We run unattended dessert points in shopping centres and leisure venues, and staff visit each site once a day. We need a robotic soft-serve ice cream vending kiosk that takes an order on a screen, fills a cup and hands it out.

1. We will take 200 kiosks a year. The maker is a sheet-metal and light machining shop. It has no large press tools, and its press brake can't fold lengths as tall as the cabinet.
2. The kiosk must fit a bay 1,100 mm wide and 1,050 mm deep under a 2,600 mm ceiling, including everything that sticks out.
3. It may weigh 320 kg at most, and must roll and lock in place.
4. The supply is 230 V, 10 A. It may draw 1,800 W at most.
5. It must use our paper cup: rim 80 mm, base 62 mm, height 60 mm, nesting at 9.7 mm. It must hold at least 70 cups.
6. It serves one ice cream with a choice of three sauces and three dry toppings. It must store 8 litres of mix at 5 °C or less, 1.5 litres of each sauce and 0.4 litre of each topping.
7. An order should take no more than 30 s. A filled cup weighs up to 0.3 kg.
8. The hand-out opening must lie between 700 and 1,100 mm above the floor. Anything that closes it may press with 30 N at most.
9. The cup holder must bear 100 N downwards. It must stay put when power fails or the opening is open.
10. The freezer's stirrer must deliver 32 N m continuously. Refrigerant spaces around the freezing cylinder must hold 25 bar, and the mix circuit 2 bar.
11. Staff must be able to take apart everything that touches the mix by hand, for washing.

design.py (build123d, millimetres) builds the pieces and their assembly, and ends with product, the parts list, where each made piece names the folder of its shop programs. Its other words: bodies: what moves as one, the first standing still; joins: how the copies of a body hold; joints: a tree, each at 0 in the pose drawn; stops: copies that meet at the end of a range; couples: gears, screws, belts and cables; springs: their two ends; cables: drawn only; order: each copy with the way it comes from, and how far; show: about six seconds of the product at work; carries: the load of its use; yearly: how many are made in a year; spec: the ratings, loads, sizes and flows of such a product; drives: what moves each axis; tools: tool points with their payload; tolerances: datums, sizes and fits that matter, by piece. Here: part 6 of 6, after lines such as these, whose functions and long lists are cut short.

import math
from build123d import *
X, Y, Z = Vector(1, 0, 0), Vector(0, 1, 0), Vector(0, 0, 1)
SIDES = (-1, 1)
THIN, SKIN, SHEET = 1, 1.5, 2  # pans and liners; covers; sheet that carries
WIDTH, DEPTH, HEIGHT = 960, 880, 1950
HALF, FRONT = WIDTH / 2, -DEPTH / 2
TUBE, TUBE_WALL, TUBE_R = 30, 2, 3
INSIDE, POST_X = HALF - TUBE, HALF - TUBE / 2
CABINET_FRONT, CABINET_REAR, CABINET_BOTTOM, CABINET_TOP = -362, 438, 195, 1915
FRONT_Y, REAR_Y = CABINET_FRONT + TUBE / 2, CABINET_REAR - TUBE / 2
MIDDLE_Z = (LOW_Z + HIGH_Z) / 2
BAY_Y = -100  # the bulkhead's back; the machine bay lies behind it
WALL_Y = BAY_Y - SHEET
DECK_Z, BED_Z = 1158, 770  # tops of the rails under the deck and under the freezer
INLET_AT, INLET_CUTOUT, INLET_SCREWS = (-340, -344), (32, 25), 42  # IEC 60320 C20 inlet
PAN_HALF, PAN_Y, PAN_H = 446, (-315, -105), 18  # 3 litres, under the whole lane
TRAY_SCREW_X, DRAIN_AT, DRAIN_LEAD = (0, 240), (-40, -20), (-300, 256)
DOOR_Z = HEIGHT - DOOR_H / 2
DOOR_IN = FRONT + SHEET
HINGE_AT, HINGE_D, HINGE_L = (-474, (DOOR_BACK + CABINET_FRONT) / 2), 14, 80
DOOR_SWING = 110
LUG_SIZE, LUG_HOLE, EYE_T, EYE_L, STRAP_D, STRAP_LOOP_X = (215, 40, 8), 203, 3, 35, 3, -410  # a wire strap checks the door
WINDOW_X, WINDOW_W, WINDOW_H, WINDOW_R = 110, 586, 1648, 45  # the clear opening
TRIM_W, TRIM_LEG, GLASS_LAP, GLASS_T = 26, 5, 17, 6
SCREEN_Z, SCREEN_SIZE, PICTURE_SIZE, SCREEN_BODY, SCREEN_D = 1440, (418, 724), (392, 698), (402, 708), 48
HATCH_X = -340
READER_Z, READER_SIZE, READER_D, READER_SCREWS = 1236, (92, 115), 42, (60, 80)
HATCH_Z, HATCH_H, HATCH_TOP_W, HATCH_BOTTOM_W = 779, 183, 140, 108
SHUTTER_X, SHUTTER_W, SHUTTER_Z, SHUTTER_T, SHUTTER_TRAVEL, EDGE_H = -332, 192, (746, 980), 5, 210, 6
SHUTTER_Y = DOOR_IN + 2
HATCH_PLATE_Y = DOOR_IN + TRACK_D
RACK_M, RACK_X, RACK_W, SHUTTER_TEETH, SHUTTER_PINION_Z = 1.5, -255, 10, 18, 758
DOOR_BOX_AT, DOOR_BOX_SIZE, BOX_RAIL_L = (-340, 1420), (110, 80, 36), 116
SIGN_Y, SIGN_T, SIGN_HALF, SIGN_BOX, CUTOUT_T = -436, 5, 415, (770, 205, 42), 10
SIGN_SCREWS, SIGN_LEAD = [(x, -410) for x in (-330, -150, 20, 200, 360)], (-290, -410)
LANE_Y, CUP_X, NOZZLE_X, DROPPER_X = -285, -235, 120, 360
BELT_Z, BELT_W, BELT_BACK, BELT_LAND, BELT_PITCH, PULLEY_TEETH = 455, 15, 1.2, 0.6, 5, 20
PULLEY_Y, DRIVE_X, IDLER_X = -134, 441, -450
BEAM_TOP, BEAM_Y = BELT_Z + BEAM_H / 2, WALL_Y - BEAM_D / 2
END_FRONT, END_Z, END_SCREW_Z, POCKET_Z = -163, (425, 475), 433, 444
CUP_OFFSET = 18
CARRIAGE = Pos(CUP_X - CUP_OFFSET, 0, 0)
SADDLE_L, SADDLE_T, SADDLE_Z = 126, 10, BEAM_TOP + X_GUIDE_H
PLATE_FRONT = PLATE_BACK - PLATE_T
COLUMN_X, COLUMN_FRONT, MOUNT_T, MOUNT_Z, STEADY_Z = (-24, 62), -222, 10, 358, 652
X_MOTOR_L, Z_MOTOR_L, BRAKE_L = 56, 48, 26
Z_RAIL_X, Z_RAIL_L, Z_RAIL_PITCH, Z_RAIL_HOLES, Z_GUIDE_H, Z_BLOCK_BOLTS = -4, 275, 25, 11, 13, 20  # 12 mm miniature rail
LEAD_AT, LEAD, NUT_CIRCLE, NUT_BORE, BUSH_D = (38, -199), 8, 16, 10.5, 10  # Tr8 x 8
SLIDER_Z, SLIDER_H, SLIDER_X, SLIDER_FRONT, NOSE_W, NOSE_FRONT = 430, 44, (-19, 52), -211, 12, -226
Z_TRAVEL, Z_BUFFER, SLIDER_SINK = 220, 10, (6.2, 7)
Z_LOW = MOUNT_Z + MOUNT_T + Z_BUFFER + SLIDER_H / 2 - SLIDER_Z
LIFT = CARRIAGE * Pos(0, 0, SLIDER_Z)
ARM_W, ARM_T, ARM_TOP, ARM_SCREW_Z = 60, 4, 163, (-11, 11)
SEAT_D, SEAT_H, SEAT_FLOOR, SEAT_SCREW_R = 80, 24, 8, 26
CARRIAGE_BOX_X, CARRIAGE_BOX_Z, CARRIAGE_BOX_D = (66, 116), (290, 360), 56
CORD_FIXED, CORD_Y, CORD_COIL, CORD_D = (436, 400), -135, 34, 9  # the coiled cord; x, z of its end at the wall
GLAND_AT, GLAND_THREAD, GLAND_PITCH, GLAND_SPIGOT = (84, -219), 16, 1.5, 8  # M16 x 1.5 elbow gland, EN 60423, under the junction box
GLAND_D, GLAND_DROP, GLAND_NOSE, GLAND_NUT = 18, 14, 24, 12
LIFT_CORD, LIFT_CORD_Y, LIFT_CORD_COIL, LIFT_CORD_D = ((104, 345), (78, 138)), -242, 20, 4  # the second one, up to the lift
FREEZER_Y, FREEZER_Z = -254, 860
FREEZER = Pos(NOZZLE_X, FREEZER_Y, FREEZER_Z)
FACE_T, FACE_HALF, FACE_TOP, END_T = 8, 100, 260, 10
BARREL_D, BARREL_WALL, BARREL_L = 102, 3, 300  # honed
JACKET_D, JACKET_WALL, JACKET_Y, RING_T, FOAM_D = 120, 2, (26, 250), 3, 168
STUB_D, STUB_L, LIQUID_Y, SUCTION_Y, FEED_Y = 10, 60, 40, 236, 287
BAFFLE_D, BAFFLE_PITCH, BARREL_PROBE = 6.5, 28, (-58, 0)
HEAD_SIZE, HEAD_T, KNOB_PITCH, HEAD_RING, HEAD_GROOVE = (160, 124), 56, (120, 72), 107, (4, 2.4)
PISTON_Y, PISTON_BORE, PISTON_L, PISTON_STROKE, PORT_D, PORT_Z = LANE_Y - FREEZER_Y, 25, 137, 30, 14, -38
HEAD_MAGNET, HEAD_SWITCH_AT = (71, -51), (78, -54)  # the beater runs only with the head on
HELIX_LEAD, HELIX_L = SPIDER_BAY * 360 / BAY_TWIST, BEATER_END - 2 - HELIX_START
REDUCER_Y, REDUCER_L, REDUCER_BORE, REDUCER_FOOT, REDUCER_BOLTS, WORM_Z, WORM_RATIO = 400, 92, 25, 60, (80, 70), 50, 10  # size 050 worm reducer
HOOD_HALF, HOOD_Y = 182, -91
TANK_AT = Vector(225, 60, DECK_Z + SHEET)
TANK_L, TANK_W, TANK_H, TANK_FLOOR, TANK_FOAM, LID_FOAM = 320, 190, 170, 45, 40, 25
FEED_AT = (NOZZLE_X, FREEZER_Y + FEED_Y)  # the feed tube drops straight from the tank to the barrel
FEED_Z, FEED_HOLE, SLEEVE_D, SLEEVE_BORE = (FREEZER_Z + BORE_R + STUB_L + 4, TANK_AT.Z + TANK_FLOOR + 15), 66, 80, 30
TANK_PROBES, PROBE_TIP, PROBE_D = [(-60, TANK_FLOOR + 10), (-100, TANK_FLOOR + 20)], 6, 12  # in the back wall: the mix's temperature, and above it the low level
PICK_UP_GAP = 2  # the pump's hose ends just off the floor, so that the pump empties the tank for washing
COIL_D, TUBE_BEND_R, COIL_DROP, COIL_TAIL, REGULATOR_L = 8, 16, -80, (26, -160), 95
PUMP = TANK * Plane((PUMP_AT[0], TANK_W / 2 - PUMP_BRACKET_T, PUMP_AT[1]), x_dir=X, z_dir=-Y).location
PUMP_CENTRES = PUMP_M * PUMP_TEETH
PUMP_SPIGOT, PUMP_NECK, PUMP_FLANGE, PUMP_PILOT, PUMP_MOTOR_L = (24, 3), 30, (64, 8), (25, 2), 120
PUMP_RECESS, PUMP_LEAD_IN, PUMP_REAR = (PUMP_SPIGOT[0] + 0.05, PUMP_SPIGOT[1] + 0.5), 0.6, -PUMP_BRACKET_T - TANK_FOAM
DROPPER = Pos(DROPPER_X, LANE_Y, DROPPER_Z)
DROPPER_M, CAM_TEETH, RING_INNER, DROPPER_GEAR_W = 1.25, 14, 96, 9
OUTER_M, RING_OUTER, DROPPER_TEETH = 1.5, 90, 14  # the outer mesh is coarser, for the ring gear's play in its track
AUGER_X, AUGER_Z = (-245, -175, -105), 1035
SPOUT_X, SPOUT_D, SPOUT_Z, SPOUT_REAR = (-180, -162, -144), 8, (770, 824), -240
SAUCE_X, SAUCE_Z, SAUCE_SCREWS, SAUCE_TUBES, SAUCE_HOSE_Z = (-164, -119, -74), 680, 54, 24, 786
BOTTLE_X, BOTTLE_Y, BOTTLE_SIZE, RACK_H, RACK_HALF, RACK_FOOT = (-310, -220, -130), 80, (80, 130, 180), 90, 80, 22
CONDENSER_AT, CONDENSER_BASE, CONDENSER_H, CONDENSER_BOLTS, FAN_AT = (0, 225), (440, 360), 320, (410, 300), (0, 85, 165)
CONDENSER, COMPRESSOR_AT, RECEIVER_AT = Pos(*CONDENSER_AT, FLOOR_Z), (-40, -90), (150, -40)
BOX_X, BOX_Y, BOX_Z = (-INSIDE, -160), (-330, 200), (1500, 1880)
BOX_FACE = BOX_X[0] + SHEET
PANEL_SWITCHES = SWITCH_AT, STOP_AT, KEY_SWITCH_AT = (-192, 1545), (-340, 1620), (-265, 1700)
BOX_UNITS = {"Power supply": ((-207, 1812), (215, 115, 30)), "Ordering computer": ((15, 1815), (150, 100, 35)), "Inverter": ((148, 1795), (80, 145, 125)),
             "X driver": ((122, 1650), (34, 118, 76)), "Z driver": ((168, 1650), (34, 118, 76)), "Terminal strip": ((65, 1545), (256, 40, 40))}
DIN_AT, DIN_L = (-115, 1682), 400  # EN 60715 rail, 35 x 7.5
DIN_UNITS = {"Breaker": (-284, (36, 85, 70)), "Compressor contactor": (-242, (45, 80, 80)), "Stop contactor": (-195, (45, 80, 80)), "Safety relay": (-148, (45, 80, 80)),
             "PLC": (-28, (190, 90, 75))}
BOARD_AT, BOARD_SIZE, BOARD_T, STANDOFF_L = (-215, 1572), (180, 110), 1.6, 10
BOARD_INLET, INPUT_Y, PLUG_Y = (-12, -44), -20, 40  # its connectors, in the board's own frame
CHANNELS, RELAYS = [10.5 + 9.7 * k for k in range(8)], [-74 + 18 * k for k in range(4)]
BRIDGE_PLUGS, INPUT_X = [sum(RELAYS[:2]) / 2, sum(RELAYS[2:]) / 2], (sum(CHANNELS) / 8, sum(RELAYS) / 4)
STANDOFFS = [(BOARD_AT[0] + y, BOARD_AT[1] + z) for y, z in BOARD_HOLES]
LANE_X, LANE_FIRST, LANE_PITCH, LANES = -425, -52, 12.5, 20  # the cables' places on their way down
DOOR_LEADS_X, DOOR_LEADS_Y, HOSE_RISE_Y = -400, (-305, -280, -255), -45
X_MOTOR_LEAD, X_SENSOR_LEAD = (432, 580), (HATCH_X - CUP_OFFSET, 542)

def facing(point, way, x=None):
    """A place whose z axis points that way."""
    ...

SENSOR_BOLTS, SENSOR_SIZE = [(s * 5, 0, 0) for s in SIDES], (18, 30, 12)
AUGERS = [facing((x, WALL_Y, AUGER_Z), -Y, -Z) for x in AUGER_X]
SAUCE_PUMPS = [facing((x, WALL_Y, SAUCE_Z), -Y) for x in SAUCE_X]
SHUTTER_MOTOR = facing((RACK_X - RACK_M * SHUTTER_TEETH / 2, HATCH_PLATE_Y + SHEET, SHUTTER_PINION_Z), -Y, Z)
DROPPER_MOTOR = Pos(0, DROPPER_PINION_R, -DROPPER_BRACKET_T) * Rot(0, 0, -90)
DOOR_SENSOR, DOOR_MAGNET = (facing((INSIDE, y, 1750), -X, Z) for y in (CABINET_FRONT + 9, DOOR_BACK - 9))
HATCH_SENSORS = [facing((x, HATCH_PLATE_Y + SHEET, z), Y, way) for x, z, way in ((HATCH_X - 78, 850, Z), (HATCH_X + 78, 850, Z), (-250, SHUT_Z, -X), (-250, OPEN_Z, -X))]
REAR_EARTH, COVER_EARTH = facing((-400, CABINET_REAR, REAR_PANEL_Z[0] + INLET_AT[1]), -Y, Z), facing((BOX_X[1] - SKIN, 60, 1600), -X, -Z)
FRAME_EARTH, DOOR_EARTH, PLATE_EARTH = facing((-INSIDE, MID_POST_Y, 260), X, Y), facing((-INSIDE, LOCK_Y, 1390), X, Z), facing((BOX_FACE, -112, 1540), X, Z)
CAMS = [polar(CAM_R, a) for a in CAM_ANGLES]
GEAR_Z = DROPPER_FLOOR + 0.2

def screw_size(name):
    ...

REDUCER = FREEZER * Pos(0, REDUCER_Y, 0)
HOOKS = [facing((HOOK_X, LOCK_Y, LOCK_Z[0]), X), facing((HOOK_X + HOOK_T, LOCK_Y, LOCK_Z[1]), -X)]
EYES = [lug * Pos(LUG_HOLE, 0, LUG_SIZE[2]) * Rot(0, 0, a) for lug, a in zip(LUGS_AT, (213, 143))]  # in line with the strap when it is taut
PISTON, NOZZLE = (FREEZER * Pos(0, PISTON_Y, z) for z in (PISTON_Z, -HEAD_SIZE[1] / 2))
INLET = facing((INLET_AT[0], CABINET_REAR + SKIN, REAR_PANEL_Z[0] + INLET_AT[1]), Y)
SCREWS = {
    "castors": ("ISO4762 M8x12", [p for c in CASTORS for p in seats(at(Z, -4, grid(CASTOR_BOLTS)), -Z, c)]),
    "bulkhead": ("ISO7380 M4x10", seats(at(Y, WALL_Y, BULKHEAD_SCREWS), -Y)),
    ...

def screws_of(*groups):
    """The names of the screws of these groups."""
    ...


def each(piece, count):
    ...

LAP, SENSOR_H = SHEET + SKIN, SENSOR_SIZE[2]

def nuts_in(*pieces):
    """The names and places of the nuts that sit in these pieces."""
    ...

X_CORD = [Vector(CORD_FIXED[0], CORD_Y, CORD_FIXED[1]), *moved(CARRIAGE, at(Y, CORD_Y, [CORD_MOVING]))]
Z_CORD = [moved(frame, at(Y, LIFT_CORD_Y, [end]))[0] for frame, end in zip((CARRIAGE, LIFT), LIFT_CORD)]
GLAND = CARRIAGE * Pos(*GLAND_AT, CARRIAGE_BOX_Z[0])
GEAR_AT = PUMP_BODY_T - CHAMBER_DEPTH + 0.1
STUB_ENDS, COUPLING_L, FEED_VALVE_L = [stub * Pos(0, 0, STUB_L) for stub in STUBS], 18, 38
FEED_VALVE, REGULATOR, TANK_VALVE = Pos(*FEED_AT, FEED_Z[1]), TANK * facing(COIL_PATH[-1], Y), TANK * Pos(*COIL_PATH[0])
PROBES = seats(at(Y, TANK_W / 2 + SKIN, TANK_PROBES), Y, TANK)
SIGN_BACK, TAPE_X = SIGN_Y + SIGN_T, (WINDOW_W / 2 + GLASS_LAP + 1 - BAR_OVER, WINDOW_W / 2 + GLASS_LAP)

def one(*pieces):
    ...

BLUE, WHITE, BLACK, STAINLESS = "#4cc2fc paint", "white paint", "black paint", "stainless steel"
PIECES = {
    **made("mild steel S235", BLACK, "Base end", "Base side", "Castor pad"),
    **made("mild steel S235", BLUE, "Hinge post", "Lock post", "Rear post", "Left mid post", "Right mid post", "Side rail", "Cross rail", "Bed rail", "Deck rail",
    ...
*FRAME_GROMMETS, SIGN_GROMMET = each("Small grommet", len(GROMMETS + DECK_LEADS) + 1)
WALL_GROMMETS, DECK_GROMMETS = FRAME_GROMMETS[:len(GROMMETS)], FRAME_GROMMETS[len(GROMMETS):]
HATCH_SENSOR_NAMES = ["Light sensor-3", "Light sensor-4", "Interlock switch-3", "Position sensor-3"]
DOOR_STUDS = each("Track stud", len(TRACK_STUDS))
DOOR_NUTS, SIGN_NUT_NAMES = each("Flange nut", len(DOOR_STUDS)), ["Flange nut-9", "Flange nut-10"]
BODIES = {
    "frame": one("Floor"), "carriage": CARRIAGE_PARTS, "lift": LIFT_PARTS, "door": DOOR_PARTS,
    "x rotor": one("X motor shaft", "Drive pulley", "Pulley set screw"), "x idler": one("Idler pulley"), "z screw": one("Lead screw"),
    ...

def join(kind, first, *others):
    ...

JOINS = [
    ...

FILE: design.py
    *join("glue", "Head-1", "Idler rod-1"), *join("snap", "Piston-1", "Piston pin-1"), *join("solder", "Tank coil-1", "Tank valve-1", "Pressure regulator-1", "Feed tube-1"),
    *[[f"Stub-{k + 3}", coupling, "clamp"] for k, coupling in enumerate(["Feed union-1", *each("Hose coupling", 3)])], *join("clamp", "Feed tube-1", "Feed union-1", "Feed valve-1"),
    *[[f"{case}-1", f"{glass} glass-1", "glue"] for case, glass in (("Screen case", "Screen"), ("Card reader", "Reader"), ("Service panel", "Service panel"))],
    *join("weld", "Pump bracket-1", *each("Pump stud", 2)), *join("press", "Pump body-1", "Pump pin-1"), *join("press", "Pump hub-1", "Pump seal-1", "Pump bush-1"), *join("weld", "Pump cover-1", "Stub-5", "Stub-6"),
    *join("weld", "Tank trough-1", *one("Tank end", "Tank back", "Tank rim", "Feed tube")), *join("solder", "Tank trough-1", "Tank coil-1"), *join("glue", "Tank trough-1", "Tank foam-1"),
    *join("weld", "Tank back-1", "Pump bracket-1", "Pump hub-1"), *join("glue", "Tank back-1", "Mix probe-1", "Level probe-1"), *join("glue", "Lid foam-1", "Tank lid-1", "Lid liner-1"),
    *[j for casing in one("Tank casing", "Rear casing") for j in join("weld", casing, "Tank rim-1", "Tank base-1")],
    *join("rests", "Lid liner-1", "Tank rim-1"), *join("rests", "Topping lid-1", "Topping housing-1"), *join("rests", "Cup tube-1", "Dropper lid-1"),
    *[[f"Auger hub-{k}", f"Auger spiral-{k}", "weld"] for k in (1, 2, 3)], *join("weld", "Topping lid-1", *each("Lid pin", 2)), *join("weld", "Dropper bracket-1", *each("Dropper gusset", 2)),
    *[j for wall in one("Funnel", "Funnel slide") for j in join("weld", wall, "Funnel front-1", "Chute cover-1")], *join("weld", "Funnel-1", "Funnel slide-1"),
    *join("weld", "Chute cover-1", *each("Sauce spout", 3)), *[[bottle, "Deck-1", "rests"] for bottle in each("Sauce bottle", 3)],
    *join("snap", "DIN rail-1", *one(*DIN_UNITS)),
]


def hinge(name, on, place, **more):
    """A hinge about the z axis of a place."""
    return {"name": name, "type": "hinge", "on": on, "moves": name, "at": list(place.position), "axis": [round(v, 6) for v in place.z_axis.direction], **more}


def slide(name, on, moves, place, way, span, **more):
    return {"name": name, "type": "slide", "on": on, "moves": moves, "at": list(place.position), "axis": list(way), "range": list(span), **more}


X_RANGE, Z_RANGE = (HATCH_X - CUP_X, DROPPER_X - CUP_X), (Z_LOW, Z_LOW + Z_TRAVEL)
JOINTS = [
    slide("x", "frame", "carriage", CARRIAGE * Pos(0, BEAM_Y, SADDLE_Z), X, X_RANGE),
    slide("z", "carriage", "lift", LIFT * Pos(Z_RAIL_X, PLATE_FRONT - Z_GUIDE_H, 0), Z, Z_RANGE, after={"x": X_RANGE[0]}),
    hinge("x rotor", "frame", Pos(DRIVE_X, PULLEY_Y, BELT_Z)), hinge("x idler", "frame", Pos(IDLER_X, PULLEY_Y, BELT_Z)),
    hinge("z screw", "carriage", CARRIAGE * Pos(*LEAD_AT, MOUNT_Z)),
    slide("piston", "frame", "piston", PISTON, Z, (0, PISTON_STROKE)),
    hinge("beater", "frame", REDUCER * facing((0, 0, 0), Y)), hinge("beater rotor", "frame", REDUCER * facing((-80, 0, WORM_Z), X)),
    hinge("mix pump", "frame", PUMP), hinge("pump idler", "frame", PUMP * Pos(PUMP_CENTRES, 0, GEAR_AT)), hinge("fan", "frame", CONDENSER * facing(FAN_AT, Y)),
    hinge("separator", "frame", DROPPER * DROPPER_MOTOR), hinge("ring", "frame", DROPPER * Pos(0, 0, GEAR_Z)),
    *[hinge(f"cam {k + 1}", "frame", DROPPER * Pos(*p, GEAR_Z)) for k, p in enumerate(CAMS)],
    *[hinge(f"auger {k + 1}", "frame", p) for k, p in enumerate(AUGERS)], *[hinge(f"sauce {k + 1}", "frame", p) for k, p in enumerate(SAUCE_PUMPS)],
    hinge("door", "frame", facing((*HINGE_AT, DOOR_Z), -Z), range=[0, DOOR_SWING], after={"lock 1": 90, "lock 2": 90}, holds_by="hand", lifts_off=True),
    *[hinge(f"lock {k + 1}", "door", p, range=[0, 90], holds_by=[f"Lock plug-{k + 1}", f"Lock barrel-{k + 1}"]) for k, p in enumerate(HOOKS)],
    slide("shutter", "door", "shutter", Pos(SHUTTER_X, SHUTTER_Y, HATCH_Z), Z, (-SHUTTER_TRAVEL, 0)), hinge("shutter pinion", "door", SHUTTER_MOTOR),
]
STOPS = [{"joint": joint, "at": value, "between": one(a) + [b]} for joint, value, a, b in (
    ("x", X_RANGE[0], "Saddle", "X buffer-1"), ("x", X_RANGE[1], "Saddle", "X buffer-2"), ("z", Z_RANGE[0], "Slider", "Z buffer-1"), ("z", Z_RANGE[1], "Slider", "Z buffer-2"),
    ("piston", 0, "Actuator rod", "Draw actuator-1"), ("piston", PISTON_STROKE, "Actuator rod", "Draw actuator-1"),
    ("shutter", -SHUTTER_TRAVEL, "Shutter", "Hatch plate-1"), ("shutter", 0, "Soft edge", "Hatch plate-1"), ("door", 0, "Lock stile", "Door seal-1"))]
COUPLES = [
    {"follows": "x rotor", "drive": "x", "ratio": 360 / (PULLEY_TEETH * BELT_PITCH), "between": one("Drive pulley", "Belt clamp"), "belt": "Timing belt-1"},
    {"follows": "x idler", "drive": "x rotor", "between": one("Idler pulley", "Drive pulley"), "belt": "Timing belt-1"},
    {"follows": "z screw", "drive": "z", "ratio": -360 / LEAD, "between": one("Lead screw", "Lead nut"), "unit": True},
    {"follows": "beater rotor", "drive": "beater", "ratio": WORM_RATIO, "between": one("Rotor and worm", "Worm wheel"), "unit": True},
    {"follows": "pump idler", "drive": "mix pump", "ratio": -1, "between": one("Driven gear", "Driving gear")},
    {"follows": "ring", "drive": "separator", "ratio": -DROPPER_TEETH / RING_OUTER, "between": one("Ring gear", "Dropper pinion")},
    *[{"follows": f"cam {k}", "drive": "ring", "ratio": RING_INNER / CAM_TEETH, "between": [f"Dropper cam-{k}", "Ring gear-1"]} for k in (1, 2, 3, 4)],
    {"follows": "shutter pinion", "drive": "shutter", "ratio": 360 / (math.pi * RACK_M * SHUTTER_TEETH), "between": one("Shutter pinion", "Shutter rack")},
]


def drive(joint, by, rated, peak, speed, brake=False):
    return {"joint": joint, "by": by, "rated": rated, "peak": peak, "speed": speed, "brake": brake}


DRIVES = [
    drive("x", one("X motor", "X motor shaft"), 50, 75, 350, True), drive("z", one("Z motor", "Lead screw"), 60, 120, 100, True),
    drive("piston", one("Draw actuator", "Actuator rod"), 400, 500, 25, True), drive("beater", one("Beater motor", "Rotor and worm"), 43, 65, 840),
    drive("mix pump", one("Pump motor", "Pump motor shaft"), 0.6, 1.5, 2520), drive("separator", one("Dropper motor", "Dropper motor shaft"), 0.5, 1, 180, True),
    drive("shutter", one("Shutter motor", "Shutter motor shaft"), 15, 25, 70, True), drive("fan", one("Condenser", "Condenser fan"), 0.1, 0.15, 7800),
    *[drive(f"auger {k}", [f"Auger motor-{k}", f"Auger motor shaft-{k}"], 0.28, 0.56, 360, True) for k in (1, 2, 3)],
    *[drive(f"sauce {k}", [f"Sauce pump-{k}", f"Sauce rotor-{k}"], 0.1, 0.2, 1800) for k in (1, 2, 3)],
]


# ---- Cables and hoses
def run(body, d, points, finish="black rubber"):
    """A cable along straight lines, with bends of three and a half diameters."""
    points = [Vector(p) for p in points]
    ways = [(b - a).normalized() for a, b in zip(points, points[1:])]
    through = [(points[0], ways[0])]
    for corner, a, b in zip(points[1:], ways, ways[1:]):
        reach = 3.5 * d * math.tan(math.radians(a.get_angle(b)) / 2)
        through += [(corner - a * reach, a), (corner + b * reach, b)]
    through.append((points[-1], ways[-1]))
    return {"d": d, "finish": finish, "through": [[body, [round(v, 2) for v in p], [round(v, 4) for v in way]] for p, way in through]}


def legs(start, *moves):
    """Points from a start; each move sets the coordinates that it names."""
    points = [tuple(start)]
    for move in moves:
        points.append(tuple(move.get(axis, v) for axis, v in zip("xyz", points[-1])))
    return points


def to(**coordinates):
    return coordinates


def drop(lane, d, *moves):
    """From the terminal strip down its lane into the machine bay."""
    (y, z), size = BOX_UNITS["Terminal strip"]
    return run("frame", d, legs((LANE_X, LANE_FIRST + lane * LANE_PITCH, z - size[1] / 2), *moves))


def terminal(name, dy=0, dz=0):
    if name == "Driver board":
        return BOX_FACE + STANDOFF_L + BOARD_T + 8, BOARD_AT[0] + dy, BOARD_AT[1] + dz
    (y, z), size = BOX_UNITS[name] if name in BOX_UNITS else ((DIN_UNITS[name][0], DIN_AT[1]), DIN_UNITS[name][1])
    return BOX_FACE + size[2], y + dy, z + dz


def link(d, a, b, x):
    """Between two units in the box, out to the plane x and back."""
    return run("frame", d, legs(a, to(x=x), to(y=b[1], z=b[2]), to(x=b[0])))


def hose(d, finish, start, *moves):
    return run("frame", d, legs(start, *moves), finish)

DOOR_BOX_Y, DOOR_BOX_LOW, DOOR_BOX_TOP = DOOR_IN + 28, DOOR_BOX_AT[1] - DOOR_BOX_SIZE[1] / 2, DOOR_BOX_AT[1] + DOOR_BOX_SIZE[1] / 2
DOOR_LOOPS = [run("frame", 9, legs(start, to(x=x), to(y=y, z=1560), to(x=DOOR_LEADS_X), to(z=1400)))  # data; power, earth, shutter and sensors
              for start, x, y in ((terminal("Ordering computer", -55, -30), -290, DOOR_LEADS_Y[1]), (terminal("Terminal strip", -60), -270, DOOR_LEADS_Y[2]))]
for loop, x in zip(DOOR_LOOPS, (-386, -375)):
    loop["through"].append(["door", [x, DOOR_BOX_Y, DOOR_BOX_LOW], [0, 0, 1]])
SILICONE, EARTH, SADDLE_X = "white rubber", "#9acd32 plastic", CARRIAGE.position.X
EYE_ENDS = [[round(v, 2) for v in (eye * Pos(EYE_L, 0, 3.3)).position] for eye in EYES]
DOOR_STRAP = {"d": STRAP_D, "finish": STAINLESS, "through": [  # 350 long: it lies in a loop, and is taut with the door open
    ["frame", EYE_ENDS[0], [round(v, 4) for v in EYES[0].x_axis.direction]], ["frame", [-310, -350, 245], [-1, 0, 0]], ["frame", [STRAP_LOOP_X, -345, 250], [-1, 0, 0]],
    ["door", [STRAP_LOOP_X, -405, 254], [1, 0, 0]], ["door", EYE_ENDS[1], [round(-v, 4) for v in EYES[1].x_axis.direction]]]}


def earth(body, place, *moves):
    return run(body, 3, legs((place * Pos(18.3, 0, 2.55)).position, *moves), EARTH)


def tip(place, length):
    return (place * Pos(0, 0, length)).position


def hose_end(stub, length=COUPLING_L):
    return tip(STUB_ENDS[stub - 1], length)


def behind_tank(lane, d, end, y):
    """Along the rear of the deck, to a plug that faces the rear."""
    return drop(lane, d, to(z=end.Z), to(x=-340, y=y), to(x=end.X), to(y=end.Y))


# Mains, 230 V 10 A with earth: inlet, terminal strip, main switch, breaker; on to the 24 V supply, the compressor contactor (condensing unit and fan, 5 A)
#   and, through the stop contactor, the inverter (beater motor, 3.5 A).
# Earth: from the inlet to rear panel, frame and the strip's earth bar; from there to box plate, box cover, door, beater motor and condensing unit.
# 24 V 14.6 A from the enclosed supply. Always on: PLC, safety relay, computer, screen, reader, service panel, sensors, lights, the tank's valve (5.6 A).
#   Through the stop contactor: the barrel's valve, so that a standing beater is never frozen in, and the driver board (10 A fuse; the motors run in turn, 4 A at most).
#   Through the stop contactor and the safety relay's second zone: X driver (X motor, 2.8 A), X brake (0.2 A), Z driver (Z motor, 2 A) and Z brake (0.2 A), the last two by the X coiled cord.
# Driver board: transistors for mix pump, separator, three augers and three sauce pumps; reversing relays for draw actuator and shutter. The PLC drives its inputs.
# Safety relay, first zone: stop button, head switch and door switch drop the stop contactor, and it stays out until it is reset. The wash key bridges the door switch.
#   Second zone: the shutter's switch cuts X and Z while the hatch is open; the springs of both brakes then hold the cup in its place. After either, the PLC homes both axes.
# PLC inputs: X and Z home, cup seat (by both coiled cords), cup drop, separator encoder, shutter open, hatch beam, both zones, the contactor's feedback, mix level,
#   mix and barrel temperature, and the beater's current from the inverter. That current is the measure of firmness: it shuts the barrel's valve at 24 N m and trips at 38.
#   Low mix, or mix over 5 C, stops sales. The limiter in the door's box leaves the shutter its full 0.6 A, and keeps a stalled one to 25 N.
CABLES = [
    drop(0, CORD_D, to(z=CORD_FIXED[1]), to(x=CORD_FIXED[0]), to(y=CORD_Y + CORD_COIL / 2)),  # to the X coiled cord
    drop(1, 3, to(z=TANK_VALVE.position.Z - 11), to(x=TANK_VALVE.position.X - 21), to(y=TANK_VALVE.position.Y - 15)),
    drop(1.5, 5, to(z=1060), to(x=238), to(y=LANE_Y), to(x=NOZZLE_X + 52)),  # draw actuator
    drop(2, 3, to(z=1000), to(x=NOZZLE_X + FOAM_D / 2 + 2), to(z=FREEZER_Z + HEAD_SWITCH_AT[1]), to(y=FREEZER_Y + FACE_T + SENSOR_H)),  # head switch
    drop(2.5, 4, to(z=1048), to(x=DROPPER_X), to(z=786), to(y=-140.5)),  # separator
    drop(3, 3, to(z=1112), to(x=DROPPER_X - 22), to(z=786), to(y=-130), to(x=DROPPER_X - 36, y=-175, z=798), to(y=-198)),  # cup drop sensor
    drop(4, 3, to(z=X_SENSOR_LEAD[1]), to(x=X_SENSOR_LEAD[0]), to(y=WALL_Y)),
    drop(5, 5, to(z=1075), to(x=0), to(y=-275), to(x=45), to(y=FREEZER_Y + HOOD_Y + 28)),  # service panel
    *[drop(6 + k, 4, to(z=AUGER_Z + 55), to(x=x), to(y=BAY_Y + 24.7)) for k, x in enumerate(AUGER_X)],
    drop(9, 4, to(z=1020), to(x=60), to(y=FREEZER_Y + LIQUID_Y + 46), to(x=NOZZLE_X - 16)),  # the barrel's valve
    drop(10, 3, to(z=FREEZER_Z), to(x=0), to(y=FREEZER_Y + FACE_T + 5), to(x=NOZZLE_X + BARREL_PROBE[0] - PROBE_D / 2)),  # barrel probe
    drop(12, 6, to(z=X_MOTOR_LEAD[1]), to(x=X_MOTOR_LEAD[0]), to(y=PULLEY_Y), to(z=END_Z[1] + X_MOTOR_L + BRAKE_L)),  # X motor and brake
    *[drop(13 + k, 4, to(z=SAUCE_Z), to(x=x), to(y=WALL_Y + 62)) for k, x in enumerate(SAUCE_X)],
    drop(16, 8, to(z=340), to(x=-190)),  # condensing unit
    drop(17, 8, to(z=1010), to(x=-88)),  # beater motor
    behind_tank(18, 5, tip(PUMP, PUMP_REAR - PUMP_MOTOR_L), 345),  # mix pump
    *[behind_tank(17.5 + k, 3, tip(probe, TANK_FOAM + 2), 230) for k, probe in enumerate(PROBES)],
    drop(19, 9, to(z=INLET.position.Z), to(x=INLET_AT[0]), to(y=CABINET_REAR + SKIN - 26)),  # mains
    earth("frame", REAR_EARTH, to(z=365), to(y=395), to(x=INLET_AT[0], z=INLET.position.Z + 8), to(y=CABINET_REAR + SKIN - 26)),
    earth("frame", FRAME_EARTH, to(y=370), to(x=INLET_AT[0], z=INLET.position.Z - 8), to(y=CABINET_REAR + SKIN - 26)),
    earth("frame", PLATE_EARTH, to(z=1595), to(x=LANE_X, y=-30), to(z=1565)), earth("frame", COVER_EARTH, to(z=1550), to(x=terminal("Terminal strip")[0])),
    earth("door", DOOR_EARTH, to(z=1440), to(x=DOOR_BOX_AT[0] - DOOR_BOX_SIZE[0] / 2)),
    link(5, terminal("Breaker", -10, 14), terminal("Stop contactor", -12, 15), -300), link(4, terminal("Safety relay", 12, -20), terminal("X driver", 0, -10), -255),
    link(4, terminal("Stop contactor", 12, -20), terminal("Safety relay", -12, -20), -345), link(3, terminal("Safety relay", 12, 20), terminal("PLC", -60, 20), -350),
    link(4, terminal("Safety relay", 0, -20), terminal("Terminal strip", -100, -8), -340),
    link(4, terminal("PLC", 50, 15), terminal("Inverter", -25, 0), -295), link(3, terminal("PLC", -88, 0), terminal("Compressor contactor", 14, 0), -350),
    link(5, terminal("Power supply", 55, -35), terminal("Terminal strip", -40, 10), -325),
    run("frame", 3, legs((KEY_SWITCH_AT[0], BOX_Y[0] + 55, KEY_SWITCH_AT[1]), to(y=terminal("Safety relay", -10)[1]), to(x=terminal("Safety relay")[0]))),
    link(6, terminal("Terminal strip", 105, 10), (SWITCH_AT[0] - 11, BOX_Y[0] + 45, SWITCH_AT[1]), -240),
    run("frame", 6, legs((SWITCH_AT[0], BOX_Y[0] + 45, SWITCH_AT[1] + 11), to(z=1668), to(x=terminal("Breaker")[0]))),
    link(5, terminal("Breaker", 0, 14), terminal("Power supply", -75), -345), link(5, terminal("Breaker", 10, 0), terminal("Compressor contactor", 0, 12), -330),
    link(5, terminal("Compressor contactor", 0, -12), terminal("Terminal strip", 85), -310), link(5, terminal("Power supply", 30), terminal("Stop contactor", 0, 15), -345),
    link(5, terminal("Stop contactor", 12, 0), terminal("Inverter", 0, 40), -270), link(6, terminal("Inverter", 0, -45), terminal("Terminal strip", 100, -8), -285),
    link(4, terminal("Power supply", 80), terminal("PLC", -75, 15), -350), link(4, terminal("Power supply", 90, 35), terminal("Ordering computer", -55, 35), -390),
    link(4, terminal("Ordering computer", 30, -30), terminal("PLC", 75, 15), -350), link(4, terminal("Stop contactor", 0, -15), terminal("Driver board", *BOARD_INLET), -320),
    *[link(5, terminal("PLC", -70 - 12 * k, -15), terminal("Driver board", x, INPUT_Y), -335) for k, x in enumerate(INPUT_X)],
    *[link(3.5, terminal("Driver board", x, PLUG_Y), terminal("Terminal strip", -122 + 4 * k, 14), -356 - 4 * k) for k, x in enumerate(BRIDGE_PLUGS + CHANNELS)],
    link(6, terminal("PLC", 0, -15), terminal("Terminal strip", -80), -345), link(4, terminal("PLC", 80, -15), terminal("X driver", 0, 32), -350),
    link(4, terminal("X driver", 0, 15), terminal("Z driver", 0, 32), -352), link(5, terminal("X driver", 0, -32), terminal("Terminal strip", 35), -350),
    link(5, terminal("Z driver", 0, -32), terminal("Terminal strip", 60), -335),
    run("frame", 4, legs((STOP_AT[0], BOX_Y[0] + 55, STOP_AT[1]), to(y=terminal("Safety relay")[1]), to(z=1668), to(x=terminal("Safety relay")[0]))),
    run("frame", 3, legs((INSIDE - 6, DOOR_SENSOR.position.Y + SENSOR_SIZE[1] / 2, DOOR_SENSOR.position.Z), to(y=-312), to(z=1898), to(x=-360), to(y=terminal("Safety relay")[1]), to(z=DIN_AT[1] + 40), to(x=-400))),  # door sensor
    run("frame", 4, legs(terminal("Terminal strip", -120, -14), to(x=-385), to(x=DOOR_LEADS_X, y=DOOR_LEADS_Y[0], z=1535), to(z=1470), to(x=4 - POST_X), to(y=FRONT_Y + TUBE / 2 + 8))),  # lights
    run("frame", 3, legs((4 - POST_X, FRONT_Y + 19, MIDDLE_Z + 700), to(z=1800), to(x=-458, y=-316, z=1868), to(x=-440, z=1905), to(x=440), to(x=458, z=1868), to(x=POST_X - 4, y=FRONT_Y + 19, z=1800), to(z=MIDDLE_Z + 700))),
    *DOOR_LOOPS, DOOR_STRAP,
    run("door", 7, legs((-360, DOOR_BOX_Y, DOOR_BOX_TOP), to(z=1840), to(y=-426, z=1875), to(z=1902), to(x=WINDOW_X), to(y=-400, z=1850), to(z=SCREEN_Z + SCREEN_BODY[1] / 2))),
    run("door", 4, legs((SIGN_LEAD[0], DOOR_BOX_Y, DOOR_BOX_TOP), to(z=HEIGHT + 60), to(y=SIGN_BACK + SIGN_BOX[2] - SHEET))),
    run("door", 3, legs((340, SIGN_BACK + SIGN_BOX[2] - 6, HEIGHT + 66), to(z=HEIGHT + 139))),  # on to the sign's second light
    run("door", 5, legs((HATCH_X, DOOR_BOX_Y, DOOR_BOX_LOW), to(z=READER_Z), to(y=FRONT))),
    run("door", 4, legs((-292, DOOR_BOX_Y, DOOR_BOX_LOW), to(z=1300), to(x=-234, y=-400, z=1200), to(z=705), to(x=-256.5))),  # shutter motor
    *[run("door", 3, legs((start, DOOR_BOX_Y, DOOR_BOX_LOW), to(z=1280), to(x=x, y=-388, z=1150), to(z=p.position.Z + dz), to(y=HATCH_PLATE_Y + SHEET + SENSOR_SIZE[2])))
      for start, x, dz, p in zip((-365, -322, -312, -302), (-428, -258, -252, -245), (0, 0, 10, 10), HATCH_SENSORS)],
    run("carriage", CORD_D, legs(X_CORD[1] - Y * CORD_COIL / 2, to(y=GLAND_AT[1]), to(x=SADDLE_X + COLUMN_X[0], z=GLAND.position.Z - GLAND_DROP),
                                 to(x=GLAND.position.X))),  # the X coiled cord's tail, under the column to the junction box
    run("carriage", LIFT_CORD_D, legs(Z_CORD[0] + Y * LIFT_CORD_COIL / 2, to(y=PLATE_FRONT - CARRIAGE_BOX_D + 2))),  # the Z coiled cord's tail
    run("carriage", 4, legs((SADDLE_X + 100, -205, CARRIAGE_BOX_Z[0]), to(z=269), to(x=SADDLE_X + LEAD_AT[0]), to(z=MOUNT_Z - Z_MOTOR_L - BRAKE_L))),  # Z motor and brake
    run("carriage", 3, legs((SADDLE_X + 90, -182, CARRIAGE_BOX_Z[0]), to(z=276), to(x=SADDLE_X - 75), to(z=SLIDER_Z + Z_LOW), to(x=SADDLE_X - 57))),  # Z home
    run("lift", 3, legs(Z_CORD[1] + Y * LIFT_CORD_COIL / 2, to(x=SADDLE_X + 74, y=-250, z=SLIDER_Z + 152), to(y=LANE_Y), to(z=SLIDER_Z + ARM_TOP + 7))),  # cup seat
    # Mix, all inside the cold tank: the pump's pick-up, and from the pump to the feed valve
    hose(12, SILICONE, hose_end(6), to(y=0), to(z=TANK_AT.Z + TANK_FLOOR + PICK_UP_GAP)),
    hose(12, SILICONE, hose_end(5), to(y=-12), to(x=FEED_AT[0], y=FEED_AT[1]), to(z=tip(FEED_VALVE, FEED_VALVE_L).Z)),
    hose(12, "grey plastic", hose_end(4), to(z=360), to(x=DRAIN_LEAD[0], z=DRAIN_LEAD[1]), to(y=PAN_Y[1] - 20)),  # the tray's drain
    # Refrigerant, in two branches from the receiver to the compressor: through valve and barrel jacket, and through valve, tank coil and regulator.
    hose(6, "black rubber", (150, 185, 397), to(z=470), to(x=380), to(z=992), to(y=-70), to(x=NOZZLE_X), to(y=FREEZER_Y + LIQUID_Y + 70)),
    hose(12, "black rubber", hose_end(2, 0), to(z=1025), to(x=315), to(z=600), to(x=0, y=135), to(z=459)),
    hose(6, "black rubber", (140, 185, 397), to(z=500), to(x=TANK_VALVE.position.X), to(y=TANK_VALVE.position.Y), to(z=tip(TANK_VALVE, -30).Z)),
    hose(12, "black rubber", tip(REGULATOR, REGULATOR_L), to(y=215), to(x=345), to(z=620), to(x=-40, y=135), to(z=459)),
    # Sauces: bottle, pump, spout
    *[hose(6, SILICONE, (bottle, BOTTLE_Y, DECK_Z + 10), to(z=1410), to(y=HOSE_RISE_Y), to(z=1000), to(x=x + SAUCE_TUBES / 2, z=850), to(z=SAUCE_HOSE_Z), to(y=WALL_Y - 20), to(z=SAUCE_Z + 32))
      for bottle, x in zip(BOTTLE_X, SAUCE_X)],
    *[hose(6, SILICONE, (x - SAUCE_TUBES / 2, WALL_Y - 20, SAUCE_Z + 32), to(z=SPOUT_Z[1]), to(x=spout, y=SPOUT_REAR + 25), to(y=SPOUT_REAR - 15)) for spout, x in zip(SPOUT_X, SAUCE_X)],
]


# ---- Order of assembly
def listed(names):
    return [n if n[0] == "@" or n.rpartition("-")[2].isdigit() else n + "-1" for n in ([names] if isinstance(names, str) else names)]


def put(names, way=None, travel=60):
    return {"put": listed(names)} | ({"from": [round(v, 6) for v in way], "travel": travel} if way is not None else {})


def via(names, *moves):
    """From its place outward, by several straight moves."""
    return {"put": listed(names), "path": [list(move) for move in moves]}


def in_place(name, how):
    return {"put": listed(name), "in_place": how}


def drive_in(*groups, then=None):
    """Screws along their axes; 'then' gives the moves that lead on from there to the open."""
    steps = {}
    for group in groups:
        size, places = SCREWS[group]
        for name, place in zip(screws_of(group), places):
            moves = [place.z_axis.direction * (screw_size(size)[2] + 10), *(then(place.position) if then else [])]
            steps.setdefault(tuple(tuple(round(v, 3) + 0 for v in move) for move in moves), []).append(name)
    return [via(names, *moves) for moves, names in steps.items()]


def by_the_wall(point):
    """Out of the machine bay, along the nearer side wall."""
    return [Y * 25, X * (math.copysign(INSIDE - 50, point.X - NOZZLE_X) - point.X), Y * DEPTH]


def rail_screws(group, count, aside):
    """The carriages are pushed off the first of the rail's screws."""
    names, way = screws_of(group), SCREWS[group][1][0].z_axis.direction
    return put(names[count:], way, 30), put(names[:count], way, 30) | {"aside": aside}


def along_helix(names):
    return put(names, -Y, BARREL_L) | {"lead": HELIX_LEAD, "at": list(FREEZER.position)}


def group(name, *steps):
    return {"group": name, "steps": list(steps)}


def set_nuts(*pieces):
    ways = {}
    for name, place in nuts_in(*listed(pieces)).items():
        ways.setdefault(tuple(round(v) for v in place.z_axis.direction), []).append(name)
    return [put(names, way, 14) for way, names in ways.items()]


def with_nuts(piece, *moves):
    """A sheet gets its clinch nuts under the press, and then goes in."""
    return group(piece, put(piece), *set_nuts(piece)), via("@" + piece, *moves)


OUT = 900  # clear of the cabinet
ORDER = [
    put("Base end-1"), put(each("Base side", 2), Z, 100), put("Base end-2", Z, 100), put(each("Castor pad", 4), -Z),
    put(each("Cross rail", 3), Z), put(each("Side rail", 2), Z), put(["Hinge post", "Lock post", "Rear post-1", "Rear post-2"], Z), put(["Left mid post", "Right mid post"], Z),
    put("Floor", Z, 1750), put(each("Bed rail", 2), Z, 1200), put(each("Deck rail", 2), Z, 800), put(["Side rail-3", "Side rail-4"], Z), put(["Cross rail-4", "Cross rail-5"], Z),
    put(each("Keeper pin", 2), -X), put(each("Hinge pin half", 3), -Y), put("Ring bracket", -Y, 100), put("Strap lug-1", Z),
    group("roof", put("Roof"), put(each("Roof rib", 2), -Z)), put("@roof", Z),
    *set_nuts("Hinge post", "Lock post", "Left mid post", "Right mid post", *each("Rear post", 2), *each("Deck rail", 2), *each("Side rail", 4)), *set_nuts(*each("Bed rail", 2)),
    put("Floor insect screen", -Z, 150), put("Strap eye-1", Z), put("Earth terminal-3", X), *drive_in("frame eye", "frame earth"),
    put(each("Castor fork", 4) + each("Castor wheel", 4), -Z), *drive_in("castors"),
    *with_nuts("Bulkhead", Y * -10, X * 1000), *drive_in("bulkhead"), put("Side panel-1", -X), put("Side panel-2", X),
    *drive_in("side panels", then=lambda p: [X * math.copysign(60, -p.X), Y * math.copysign(OUT, p.Y - BAY_Y)]),
    via("Chamber light-1", X * 30, Y * -100), via("Chamber light-2", X * -40, Y * -100),
    group("pan", put("Drip pan"), put("Pan end-1", -X), put("Pan end-2", X)), via("@pan", Z * 30, Y * -400), via("Drip plate", Z * 50, Y * -400),
    put("Wall cord grip", -Y, 400), put([*WALL_GROMMETS, "Grommet-4"], Y, OUT),
    group("tray", put("Bay tray"), put("Tray end-1", -X), put("Tray end-2", X), put("Stub-4", -Z), put("Hose coupling-1", -Z)), via("@tray", Z * -5, Y * OUT),
    *drive_in("bay tray", then=lambda p: [Z * -30, Y * OUT]),
    put("Position sensor-1", -Y, 400), *drive_in("x sensor"),
    put(each("Sauce pump", 3) + each("Sauce rotor", 3), -Y, 400), *drive_in("sauce pumps"), put(each("Spacer", 3), -Y, 400), put("Sauce cover", -Y, 400), *drive_in("sauce cover"),
    group("z mount", put("Z motor mount"), put("Z buffer-1", Z), put(["Z motor", "Z brake", "Lead screw"], -Z, 320), *drive_in("z motor")),
    group("z slide", put("Slider"), put("Magnet-2", -X), put("Lead nut", Z), *drive_in("lead nut")),
    group("z drive", put("@z mount"), put("@z slide", Z, 260)),
    group("z steady", put("Z steady"), put("Steady bush", Z), put("Z buffer-2", -Z)),
    group("column", put("Carriage plate"), put(["Z rail", "Z guide block"], -Y), *rail_screws("z rail", 5, {"Z guide block-1": [0, 0, 150]}), put("Carriage cord grip", Y),
          put("Position sensor-2", -Y), *drive_in("z sensor")),
    group("arm", put("Cup arm"), put("Cup seat", Z), put("Light sensor-1", X), *drive_in("seat", "seat sensor")),
    group("carriage box", put("Carriage junction box"), put("Elbow gland", -Z)),
    group("carrier", put("X beam"), put(["X rail", *each("X guide block", 2)], Z), *rail_screws("x rail", 7, {name: [450, 0, 0] for name in each("X guide block", 2)}),
          put("Saddle", Z), put("Magnet-1", Z), *drive_in("saddle"), put("@column", -Y), *drive_in("carriage plate"), put("@z drive", -Y), *drive_in("slider"),
          put("@z steady", Z), *drive_in("z mounts"), put(each("Dowel pin", 4), Y), put("Shroud", -Y), *drive_in("shroud"), put("@carriage box", -Y), *drive_in("carriage box"),
          put("@arm", -Y), *drive_in("arm")),
    put("@carrier", -Y, 400), *drive_in("beam"),
    group("x motor", put(["X motor", "X motor shaft", "X brake"]), put("Drive pulley", -Z), put("Pulley set screw", X, 20)),
    group("x drive", put("Drive block"), put("X buffer-2", -X), put("@x motor", Z), put("Drive knee", -Z), *drive_in("x motor", "knee")),
    group("x idler", put("Idler block"), put("X buffer-1", X), put("Idler pulley", Z), put("Idler axle", Z)),
    via("@x drive", Y * -80, X * -60, Y * -300), via("@x idler", Y * -80, X * 60, Y * -300), *drive_in("end blocks"), in_place("Timing belt", "threaded"),
    via("Belt clamp", Z * -130, X * -100, Y * -300), *drive_in("belt clamp"),
    group("motor cover", put("Motor cover"), *set_nuts("Motor cover"), *with_nuts("Motor flap", Y * 10, Z * -60), *drive_in("motor flap")),
    via("@motor cover", Y * -80, X * -60, Y * -300), *drive_in("motor cover"),
    in_place("X coiled cord", "threaded"), in_place("Z coiled cord", "threaded"),
    put("Access cover", -Y, 400), *drive_in("access cover"),
    put(each("Auger motor", 3) + each("Auger motor shaft", 3), Y, 600), *drive_in("auger motors"),
    group("booth", put("Booth floor"), put("Booth roof", Z - X)), put("@booth", -Y, 400), *drive_in("booth"),
    *with_nuts("Topping shelf", Y * -400), *drive_in("shelf"),
    *[step for k in (1, 2, 3) for step in (group(f"auger {k}", put(f"Auger hub-{k}"), put(f"Auger spiral-{k}", -Y)),
                                           group(f"feeder {k}", put(f"Hopper-{k}"), put(f"@auger {k}", Y, 200)), put(f"@feeder {k}", -Y, 400))],
    put(each("Thumb screw", 6), -Y, 20), *with_nuts("Chute side", X * 40, Y * -400), *drive_in("chute side"),
    *with_nuts("Topping housing", Z * 170, Y * -400), *drive_in("topping housing"),
    group("funnel", put("Funnel"), put("Funnel slide", -Y), put("Funnel front", -Y)),
    group("chute", put("Chute cover"), via(each("Sauce spout", 3), Z * 40, Y * 120), put("@funnel", Z, 250)), via("@chute", Z * -12, X * -12, Y * -200), *drive_in("chute cover"),
    group("dropper", put("Dropper bracket"), put("Dropper gusset-1", -X), put("Dropper gusset-2", X), put(["Dropper motor", "Dropper motor shaft", "Light sensor-2"], -Z), *drive_in("dropper motor", "drop sensor"), put("Dropper housing", Z),
          put("Ring gear", Z), put(each("Dropper cam", 4) + ["Dropper pinion"], Z), put("Dropper lid", Z), *drive_in("dropper lid")),
    put("@dropper", -Y, 400), *drive_in("dropper", then=lambda p: [Z * -60, Y * -400]),
    via("Cup tube", Z * 25, Y * -200), via("Tube ring", Z * 125, X * -20, Y * -400), *drive_in("tube ring"),
    group("drive shaft", put("Drive shaft"), put("Drive key", X)),
    group("gearing", put(["Reducer case", "Worm wheel", "Beater motor", "Rotor and worm"]), put("@drive shaft", -Y, 130), put("Shaft washer", Y), *drive_in("drive shaft")),
    group("freezer", put("Barrel"), put("Jacket ring-2", -Y, 300), put("Jacket baffle", -Y, 300), put("Jacket", -Y, 300), put("Jacket ring-1", -Y), put(each("Stub", 3), Z), put("Front plate", -Y),
          put("End plate", Y), put("Freezer bed", -Z), put("Expansion valve", Z), put("Rear bush", -Y, 360), put("Barrel probe", -X), put("Interlock switch-2", X), *drive_in("head switch"),
          put("@gearing", Y, 400), *drive_in("reducer flange", then=lambda p: [X * math.copysign(250, p.X - NOZZLE_X)]), put(each("Reducer riser", 2), X, 250), *drive_in("reducer"),
          put("Left insulation", -X, 120), put("Right insulation", X, 120), put("Feed union", Z)),
    via("@freezer", Z * 2, Y * 200, Z * 4, Y * OUT), *drive_in("bed", then=lambda p: by_the_wall(p) if p.Y < 0 else []),
    group("beater", put("Beater shaft"), put("Beater disc", -Y), along_helix(each("Beater helix", 3)), along_helix(each("Beater ring", 3)),
          *[put(f"{piece}-{k}", way) for piece in ("Blade spring", "Scraper blade") for k, way in ((1, -Z), (2, Z), (3, -Z))], put("End pusher", -Y), put("Barrel seal", Y)),
    put("@beater", -Y, 550),
    group("piston", put("Piston"), put("Piston O-ring-2", -Z, 100), put("Piston O-ring-1", -Z)),
    group("head", put("Head"), put("Magnet-3", Y), put("Head O-ring", Y), put("Idler rod", Y), put("@piston", Z, 150), put("Star nozzle", -Z), put(each("Nozzle screw", 2), -Z, 20)),
    put("@head", -Y, 500), put(each("Head screw", 4), -Y, 80), via(["Draw actuator", "Actuator rod"], Z * 25, Y * -250), put("Piston pin", -Y), *drive_in("actuator"),
    *with_nuts("Cheek-1", Z * 5, Y * -400), *with_nuts("Cheek-2", Z * 5, Y * -400), *drive_in("cheeks", then=by_the_wall),
    group("hood", put("Hood"), *set_nuts("Hood"), put(["Service panel", "Service panel glass"], -Y), *drive_in("service panel")), put("@hood", -Y, 400), *drive_in("hood", then=by_the_wall),
    put(["Condenser", "Compressor", "Condenser fan"], Y, 500), *drive_in("condenser"), put(each("Large flange nut", 4), -Z, 300),
    *with_nuts("Deck", Z * 4, Y * OUT), *drive_in("deck"), put("Edge strip-1", Z), via(DECK_GROMMETS, Z * -60, Y * OUT),
    group("pump cover", put("Pump cover"), put(["Stub-5", "Stub-6"], -Y)), group("pump body", put("Pump body"), put("Pump pin", -Y), put("Air valve", Z)),
    group("tank back", put("Tank back"), put("Pump bracket", -Y), put(each("Pump stud", 2), -Y)),
    group("tank", put("Tank trough"), put("Tank end", -Y), put("@tank back", Y), put("Feed tube", -Z), put("Tank rim", Z), put("Tank coil", -Z, 400), put("Pump hub", Y),
          put("Tank casing", X - Y), put("Rear casing", Y, 300), *with_nuts("Tank base", Z * -220), put(["Mix probe", "Level probe"], Y, 80), in_place("Tank foam", "poured"),
          *[via(part, Y * -45, Z * 130) for part in ("Pump bush", "Pump seal")], put(["Pump motor", "Pump motor shaft"], Y, 80), *drive_in("pump motor"), put("Feed valve", Z, 200),
          *[via(parts, Y * -45, Z * 130) for parts in ("@pump body", "Driving gear", "Driven gear", "Pump O-ring", "@pump cover", each("Hand nut", 2), ["Hose coupling-2", "Hose coupling-3"])]),
    via("@tank", Z * 195, Y * 600), *drive_in("tank", then=lambda p: [Z * -40, X * math.copysign(25, TANK_AT.X - p.X), Y * OUT]),
    via("Tank valve", Z * -30, Y * OUT), put("Pressure regulator", Y, OUT),
    *[via(half, X * 26 * s, Y * 250, Z * -60, Y * OUT) for half, s in zip(("Left sleeve", "Right sleeve"), SIDES)],
    group("tank lid", put("Tank lid"), put("Handle-1", Z), *drive_in("tank handle"), put("Lid foam", -Z), put("Lid liner", -Z)), via("@tank lid", Z * 30, Y * 600),
    group("topping lid", put("Topping lid"), put(each("Lid pin", 2), -Z), put("Handle-2", Z), *drive_in("topping handle")), via("@topping lid", Z * 30, Y * -400),
    via("Bottle rack", Z * 10, Y * 500), *drive_in("bottle rack", then=lambda p: [Z * 100, Y * OUT]), via(each("Sauce bottle", 3), Z * 100, Y * 500),
    group("electrics", put("Box plate"), *set_nuts("Box plate"), put(each("Standoff", len(STANDOFFS)), -X), put(each("Grommet", 3) + ["Edge strip-2"], Z),
          via([*BOX_UNITS, "DIN rail", "Earth terminal-4"], X * 100, Z * 400), *drive_in("box units", "din rail", "plate earth"), put(list(DIN_UNITS), X, 300), via("Driver board", X * 150, Z * 400), *drive_in("board")),
    via("@electrics", X * 10, Y * -700), *drive_in("box plate", then=lambda p: [X * 320, Y * -OUT]),
    group("box cover", put("Box cover"), put(["Main switch", "Stop button", "Wash switch"], -Y, 80), put(each("Switch nut", 3), Y, 80),
          *drive_in("cover earth"), put("Earth terminal-2", -X), put("Flange nut-8", -X)),
    via("@box cover", X * 300, Y * -700), *drive_in("box cover"),
    put("Interlock switch-1", -X), *drive_in("door sensor"), put("Door seal", -Y),
    via("Paper cup", Z * 30, Y * -200),
    group("shutter", put("Shutter rack"), put(each("Magnet", 5)[3:], -Y), put("Shutter", -Y), *drive_in("rack"), put("Soft edge", Z)),
    group("tracks", put("@shutter"), put("Shutter track-1", -X), put("Shutter track-2", X)),
    group("hatch plate", put("Hatch plate"), *set_nuts("Hatch plate"), put(["Shutter motor", "Shutter motor shaft", *HATCH_SENSOR_NAMES], Y), *drive_in("shutter motor", "hatch sensors"), put("Shutter pinion", -Y)),
    group("sign", put("Sign box"), *set_nuts("Sign box"), put(each("Sign light", 2), -Y), put("Sign face", -Y), put(each("Washer M4", 2), -Y), *drive_in("sign face"), put(SIGN_NUT_NAMES, Y),
          put(["Sign cone", "Sign sundae"], -Y)),
    group("screen", put(["Screen case", "Screen glass"]), put("Screen gasket", -Y), put("Screen hanger-1", -X), put("Screen hanger-2", X),
          put(each("Washer M5", 4)[:2], -X), put(each("Washer M5", 4)[2:], X), *drive_in("screen")),
    group("door", put("Door face"), put(DOOR_STUDS + each("Window stiffener", 2) + ["Box rail"], Y), put(["Hinge stile", "Lock stile"], Y), put(["Top cap", "Bottom cap"], Y, 80),
          put(each("Hanger lug", 2), Y, 80), put(each("Door back", 2), Y), put(each("Hinge socket half", 3), Y), put("Strap lug-2", Y, 100), *set_nuts("Hinge stile", "Lock stile"),
          put(["Strap eye-2", "Earth terminal-5", "Door magnet"], Y, 100), *drive_in("door eye", "door earth", "door magnet"),
          via("Window glass", Z * 13, Y * 45, Z * -30, Y * 200) | {"turn": {"at": [WINDOW_X, DOOR_IN, DOOR_Z + WINDOW_H / 2 + GLASS_LAP], "axis": list(X), "angle": 1.2}},
          put("Window trim", -Y), put(each("Glazing tape", 2), Y, 100), put(each("Glazing bar", 2) + ["Door junction box"], Y, 100), *drive_in("glazing bars", "door box"),
          put("@tracks", Y, 100), put("@hatch plate", Y, 100), put(DOOR_NUTS, Y, 30),
          via("@screen", Z * -70, Y * 100), via(each("Washer M6", 4)[:2], X * 26, Z * -70, Y * 200), via(each("Washer M6", 4)[2:], X * -26, Z * -70, Y * 200),
          *drive_in("hangers", then=lambda p: [Z * -70, Y * 200]), put(["Card reader", "Reader glass", "Spoon notice", "Hatch bezel"], -Y), *drive_in("reader"),
          put(each("Lock barrel", 2) + each("Lock plug", 2), X), put(each("Lock nut", 2), -X), put("Lock hook-1", -X), *drive_in("lower hook"), put(SIGN_GROMMET, -Z), put("@sign", Z), *drive_in("sign", then=lambda p: [Z * -70, Y * 200])),
    via("@door", Z * 30, Y * -200), via("Lock hook-2", X * -20, Y * OUT), *drive_in("upper hook", then=lambda p: [Y * OUT]),
    group("lower rear", put("Lower rear panel"), *set_nuts("Lower rear panel"), put("Lower insect screen", -Y), put("Air collar", -Y), put("Mains inlet", Y), *drive_in("inlet", "rear earth"),
          put("Earth terminal-1", -Y), put("Flange nut-7", -Y)),
    group("upper rear", put("Upper rear panel"), put("Upper insect screen", -Y)), put(["@lower rear", "@upper rear"], Y), *drive_in("rear panels"),
]
SHOW = [
    {"move": {"x": X_RANGE[1], "beater": 360, "fan": 720}, "seconds": 1.2}, {"move": {"z": 100, "separator": 360 * CAM_TEETH / RING_INNER * RING_OUTER / DROPPER_TEETH}, "seconds": 0.8}, {"move": {"x": NOZZLE_X - CUP_X}, "seconds": 0.6},
    {"move": {"piston": PISTON_STROKE}, "seconds": 0.5}, {"move": {"z": 20, "beater": 1080, "mix pump": 1440}, "seconds": 1}, {"move": {"piston": 0, "z": 0}, "seconds": 0.3},
    {"move": {"x": AUGER_X[2] - CUP_X}, "seconds": 0.4}, {"move": {"auger 1": -360, "auger 2": -360, "auger 3": -360}, "seconds": 0.4},
    {"move": {"x": SPOUT_X[1] - CUP_X, "sauce 1": 720, "sauce 2": 720, "sauce 3": 720}, "seconds": 0.4}, {"move": {"x": X_RANGE[0]}, "seconds": 0.4},
    {"move": {"z": Z_RANGE[1]}, "seconds": 0.6}, {"move": {"shutter": -SHUTTER_TRAVEL}, "seconds": 0.7}, {"light": True, "seconds": 0.6},
]

product = {
    "name": "Robotic soft-serve ice cream kiosk", "yearly": 200, "pieces": PIECES, "bodies": BODIES, "joins": JOINS, "joints": JOINTS, "stops": STOPS, "couples": COUPLES,
    "drives": DRIVES, "tools": [{"on": "Cup seat-1", "at": list((LIFT * Pos(CUP_OFFSET, LANE_Y, ARM_TOP + SEAT_FLOOR)).position), "payload_kg": 0.3}],
    "springs": [{"copy": "X coiled cord-1", "from": ["frame", list(X_CORD[0])], "to": ["carriage", list(X_CORD[1])]},
                {"copy": "Z coiled cord-1", "from": ["carriage", list(Z_CORD[0])], "to": ["lift", list(Z_CORD[1])]}],
    "cables": CABLES, "order": ORDER, "show": SHOW,
    # Motor mount and steady are screwed tight where the lift runs free; then their dowel holes are reamed through the plate
    "tolerances": {"together": [["Carriage plate", "Z motor mount"], ["Carriage plate", "Z steady"]]},
    "carries": [{"on": ["Cup seat-1"], "newtons": 3}, {"on": ["Tank trough-1"], "newtons": 110}],
    "spec": {"size": [WIDTH, DEPTH, None], "grams": 320000, "volts": 230, "watts": 1800,
             "loads": [{"joint": "beater", "newton_metres": 32}, {"in": "Jacket-1", "bar": 25}, {"on": "Cup seat-1", "newtons": 100, "way": list(-Z)}],
             "flows": [{"of": "ice cream mix", "bar": 2, "in": [*FEED_AT, FEED_Z[1] - 4],
                        "out": [NOZZLE_X, LANE_Y, FREEZER_Z - HEAD_SIZE[1] / 2 - 1.5], "open": {"piston": PISTON_STROKE}, "shut": {"piston": 0}, "bore": 6}]},
}
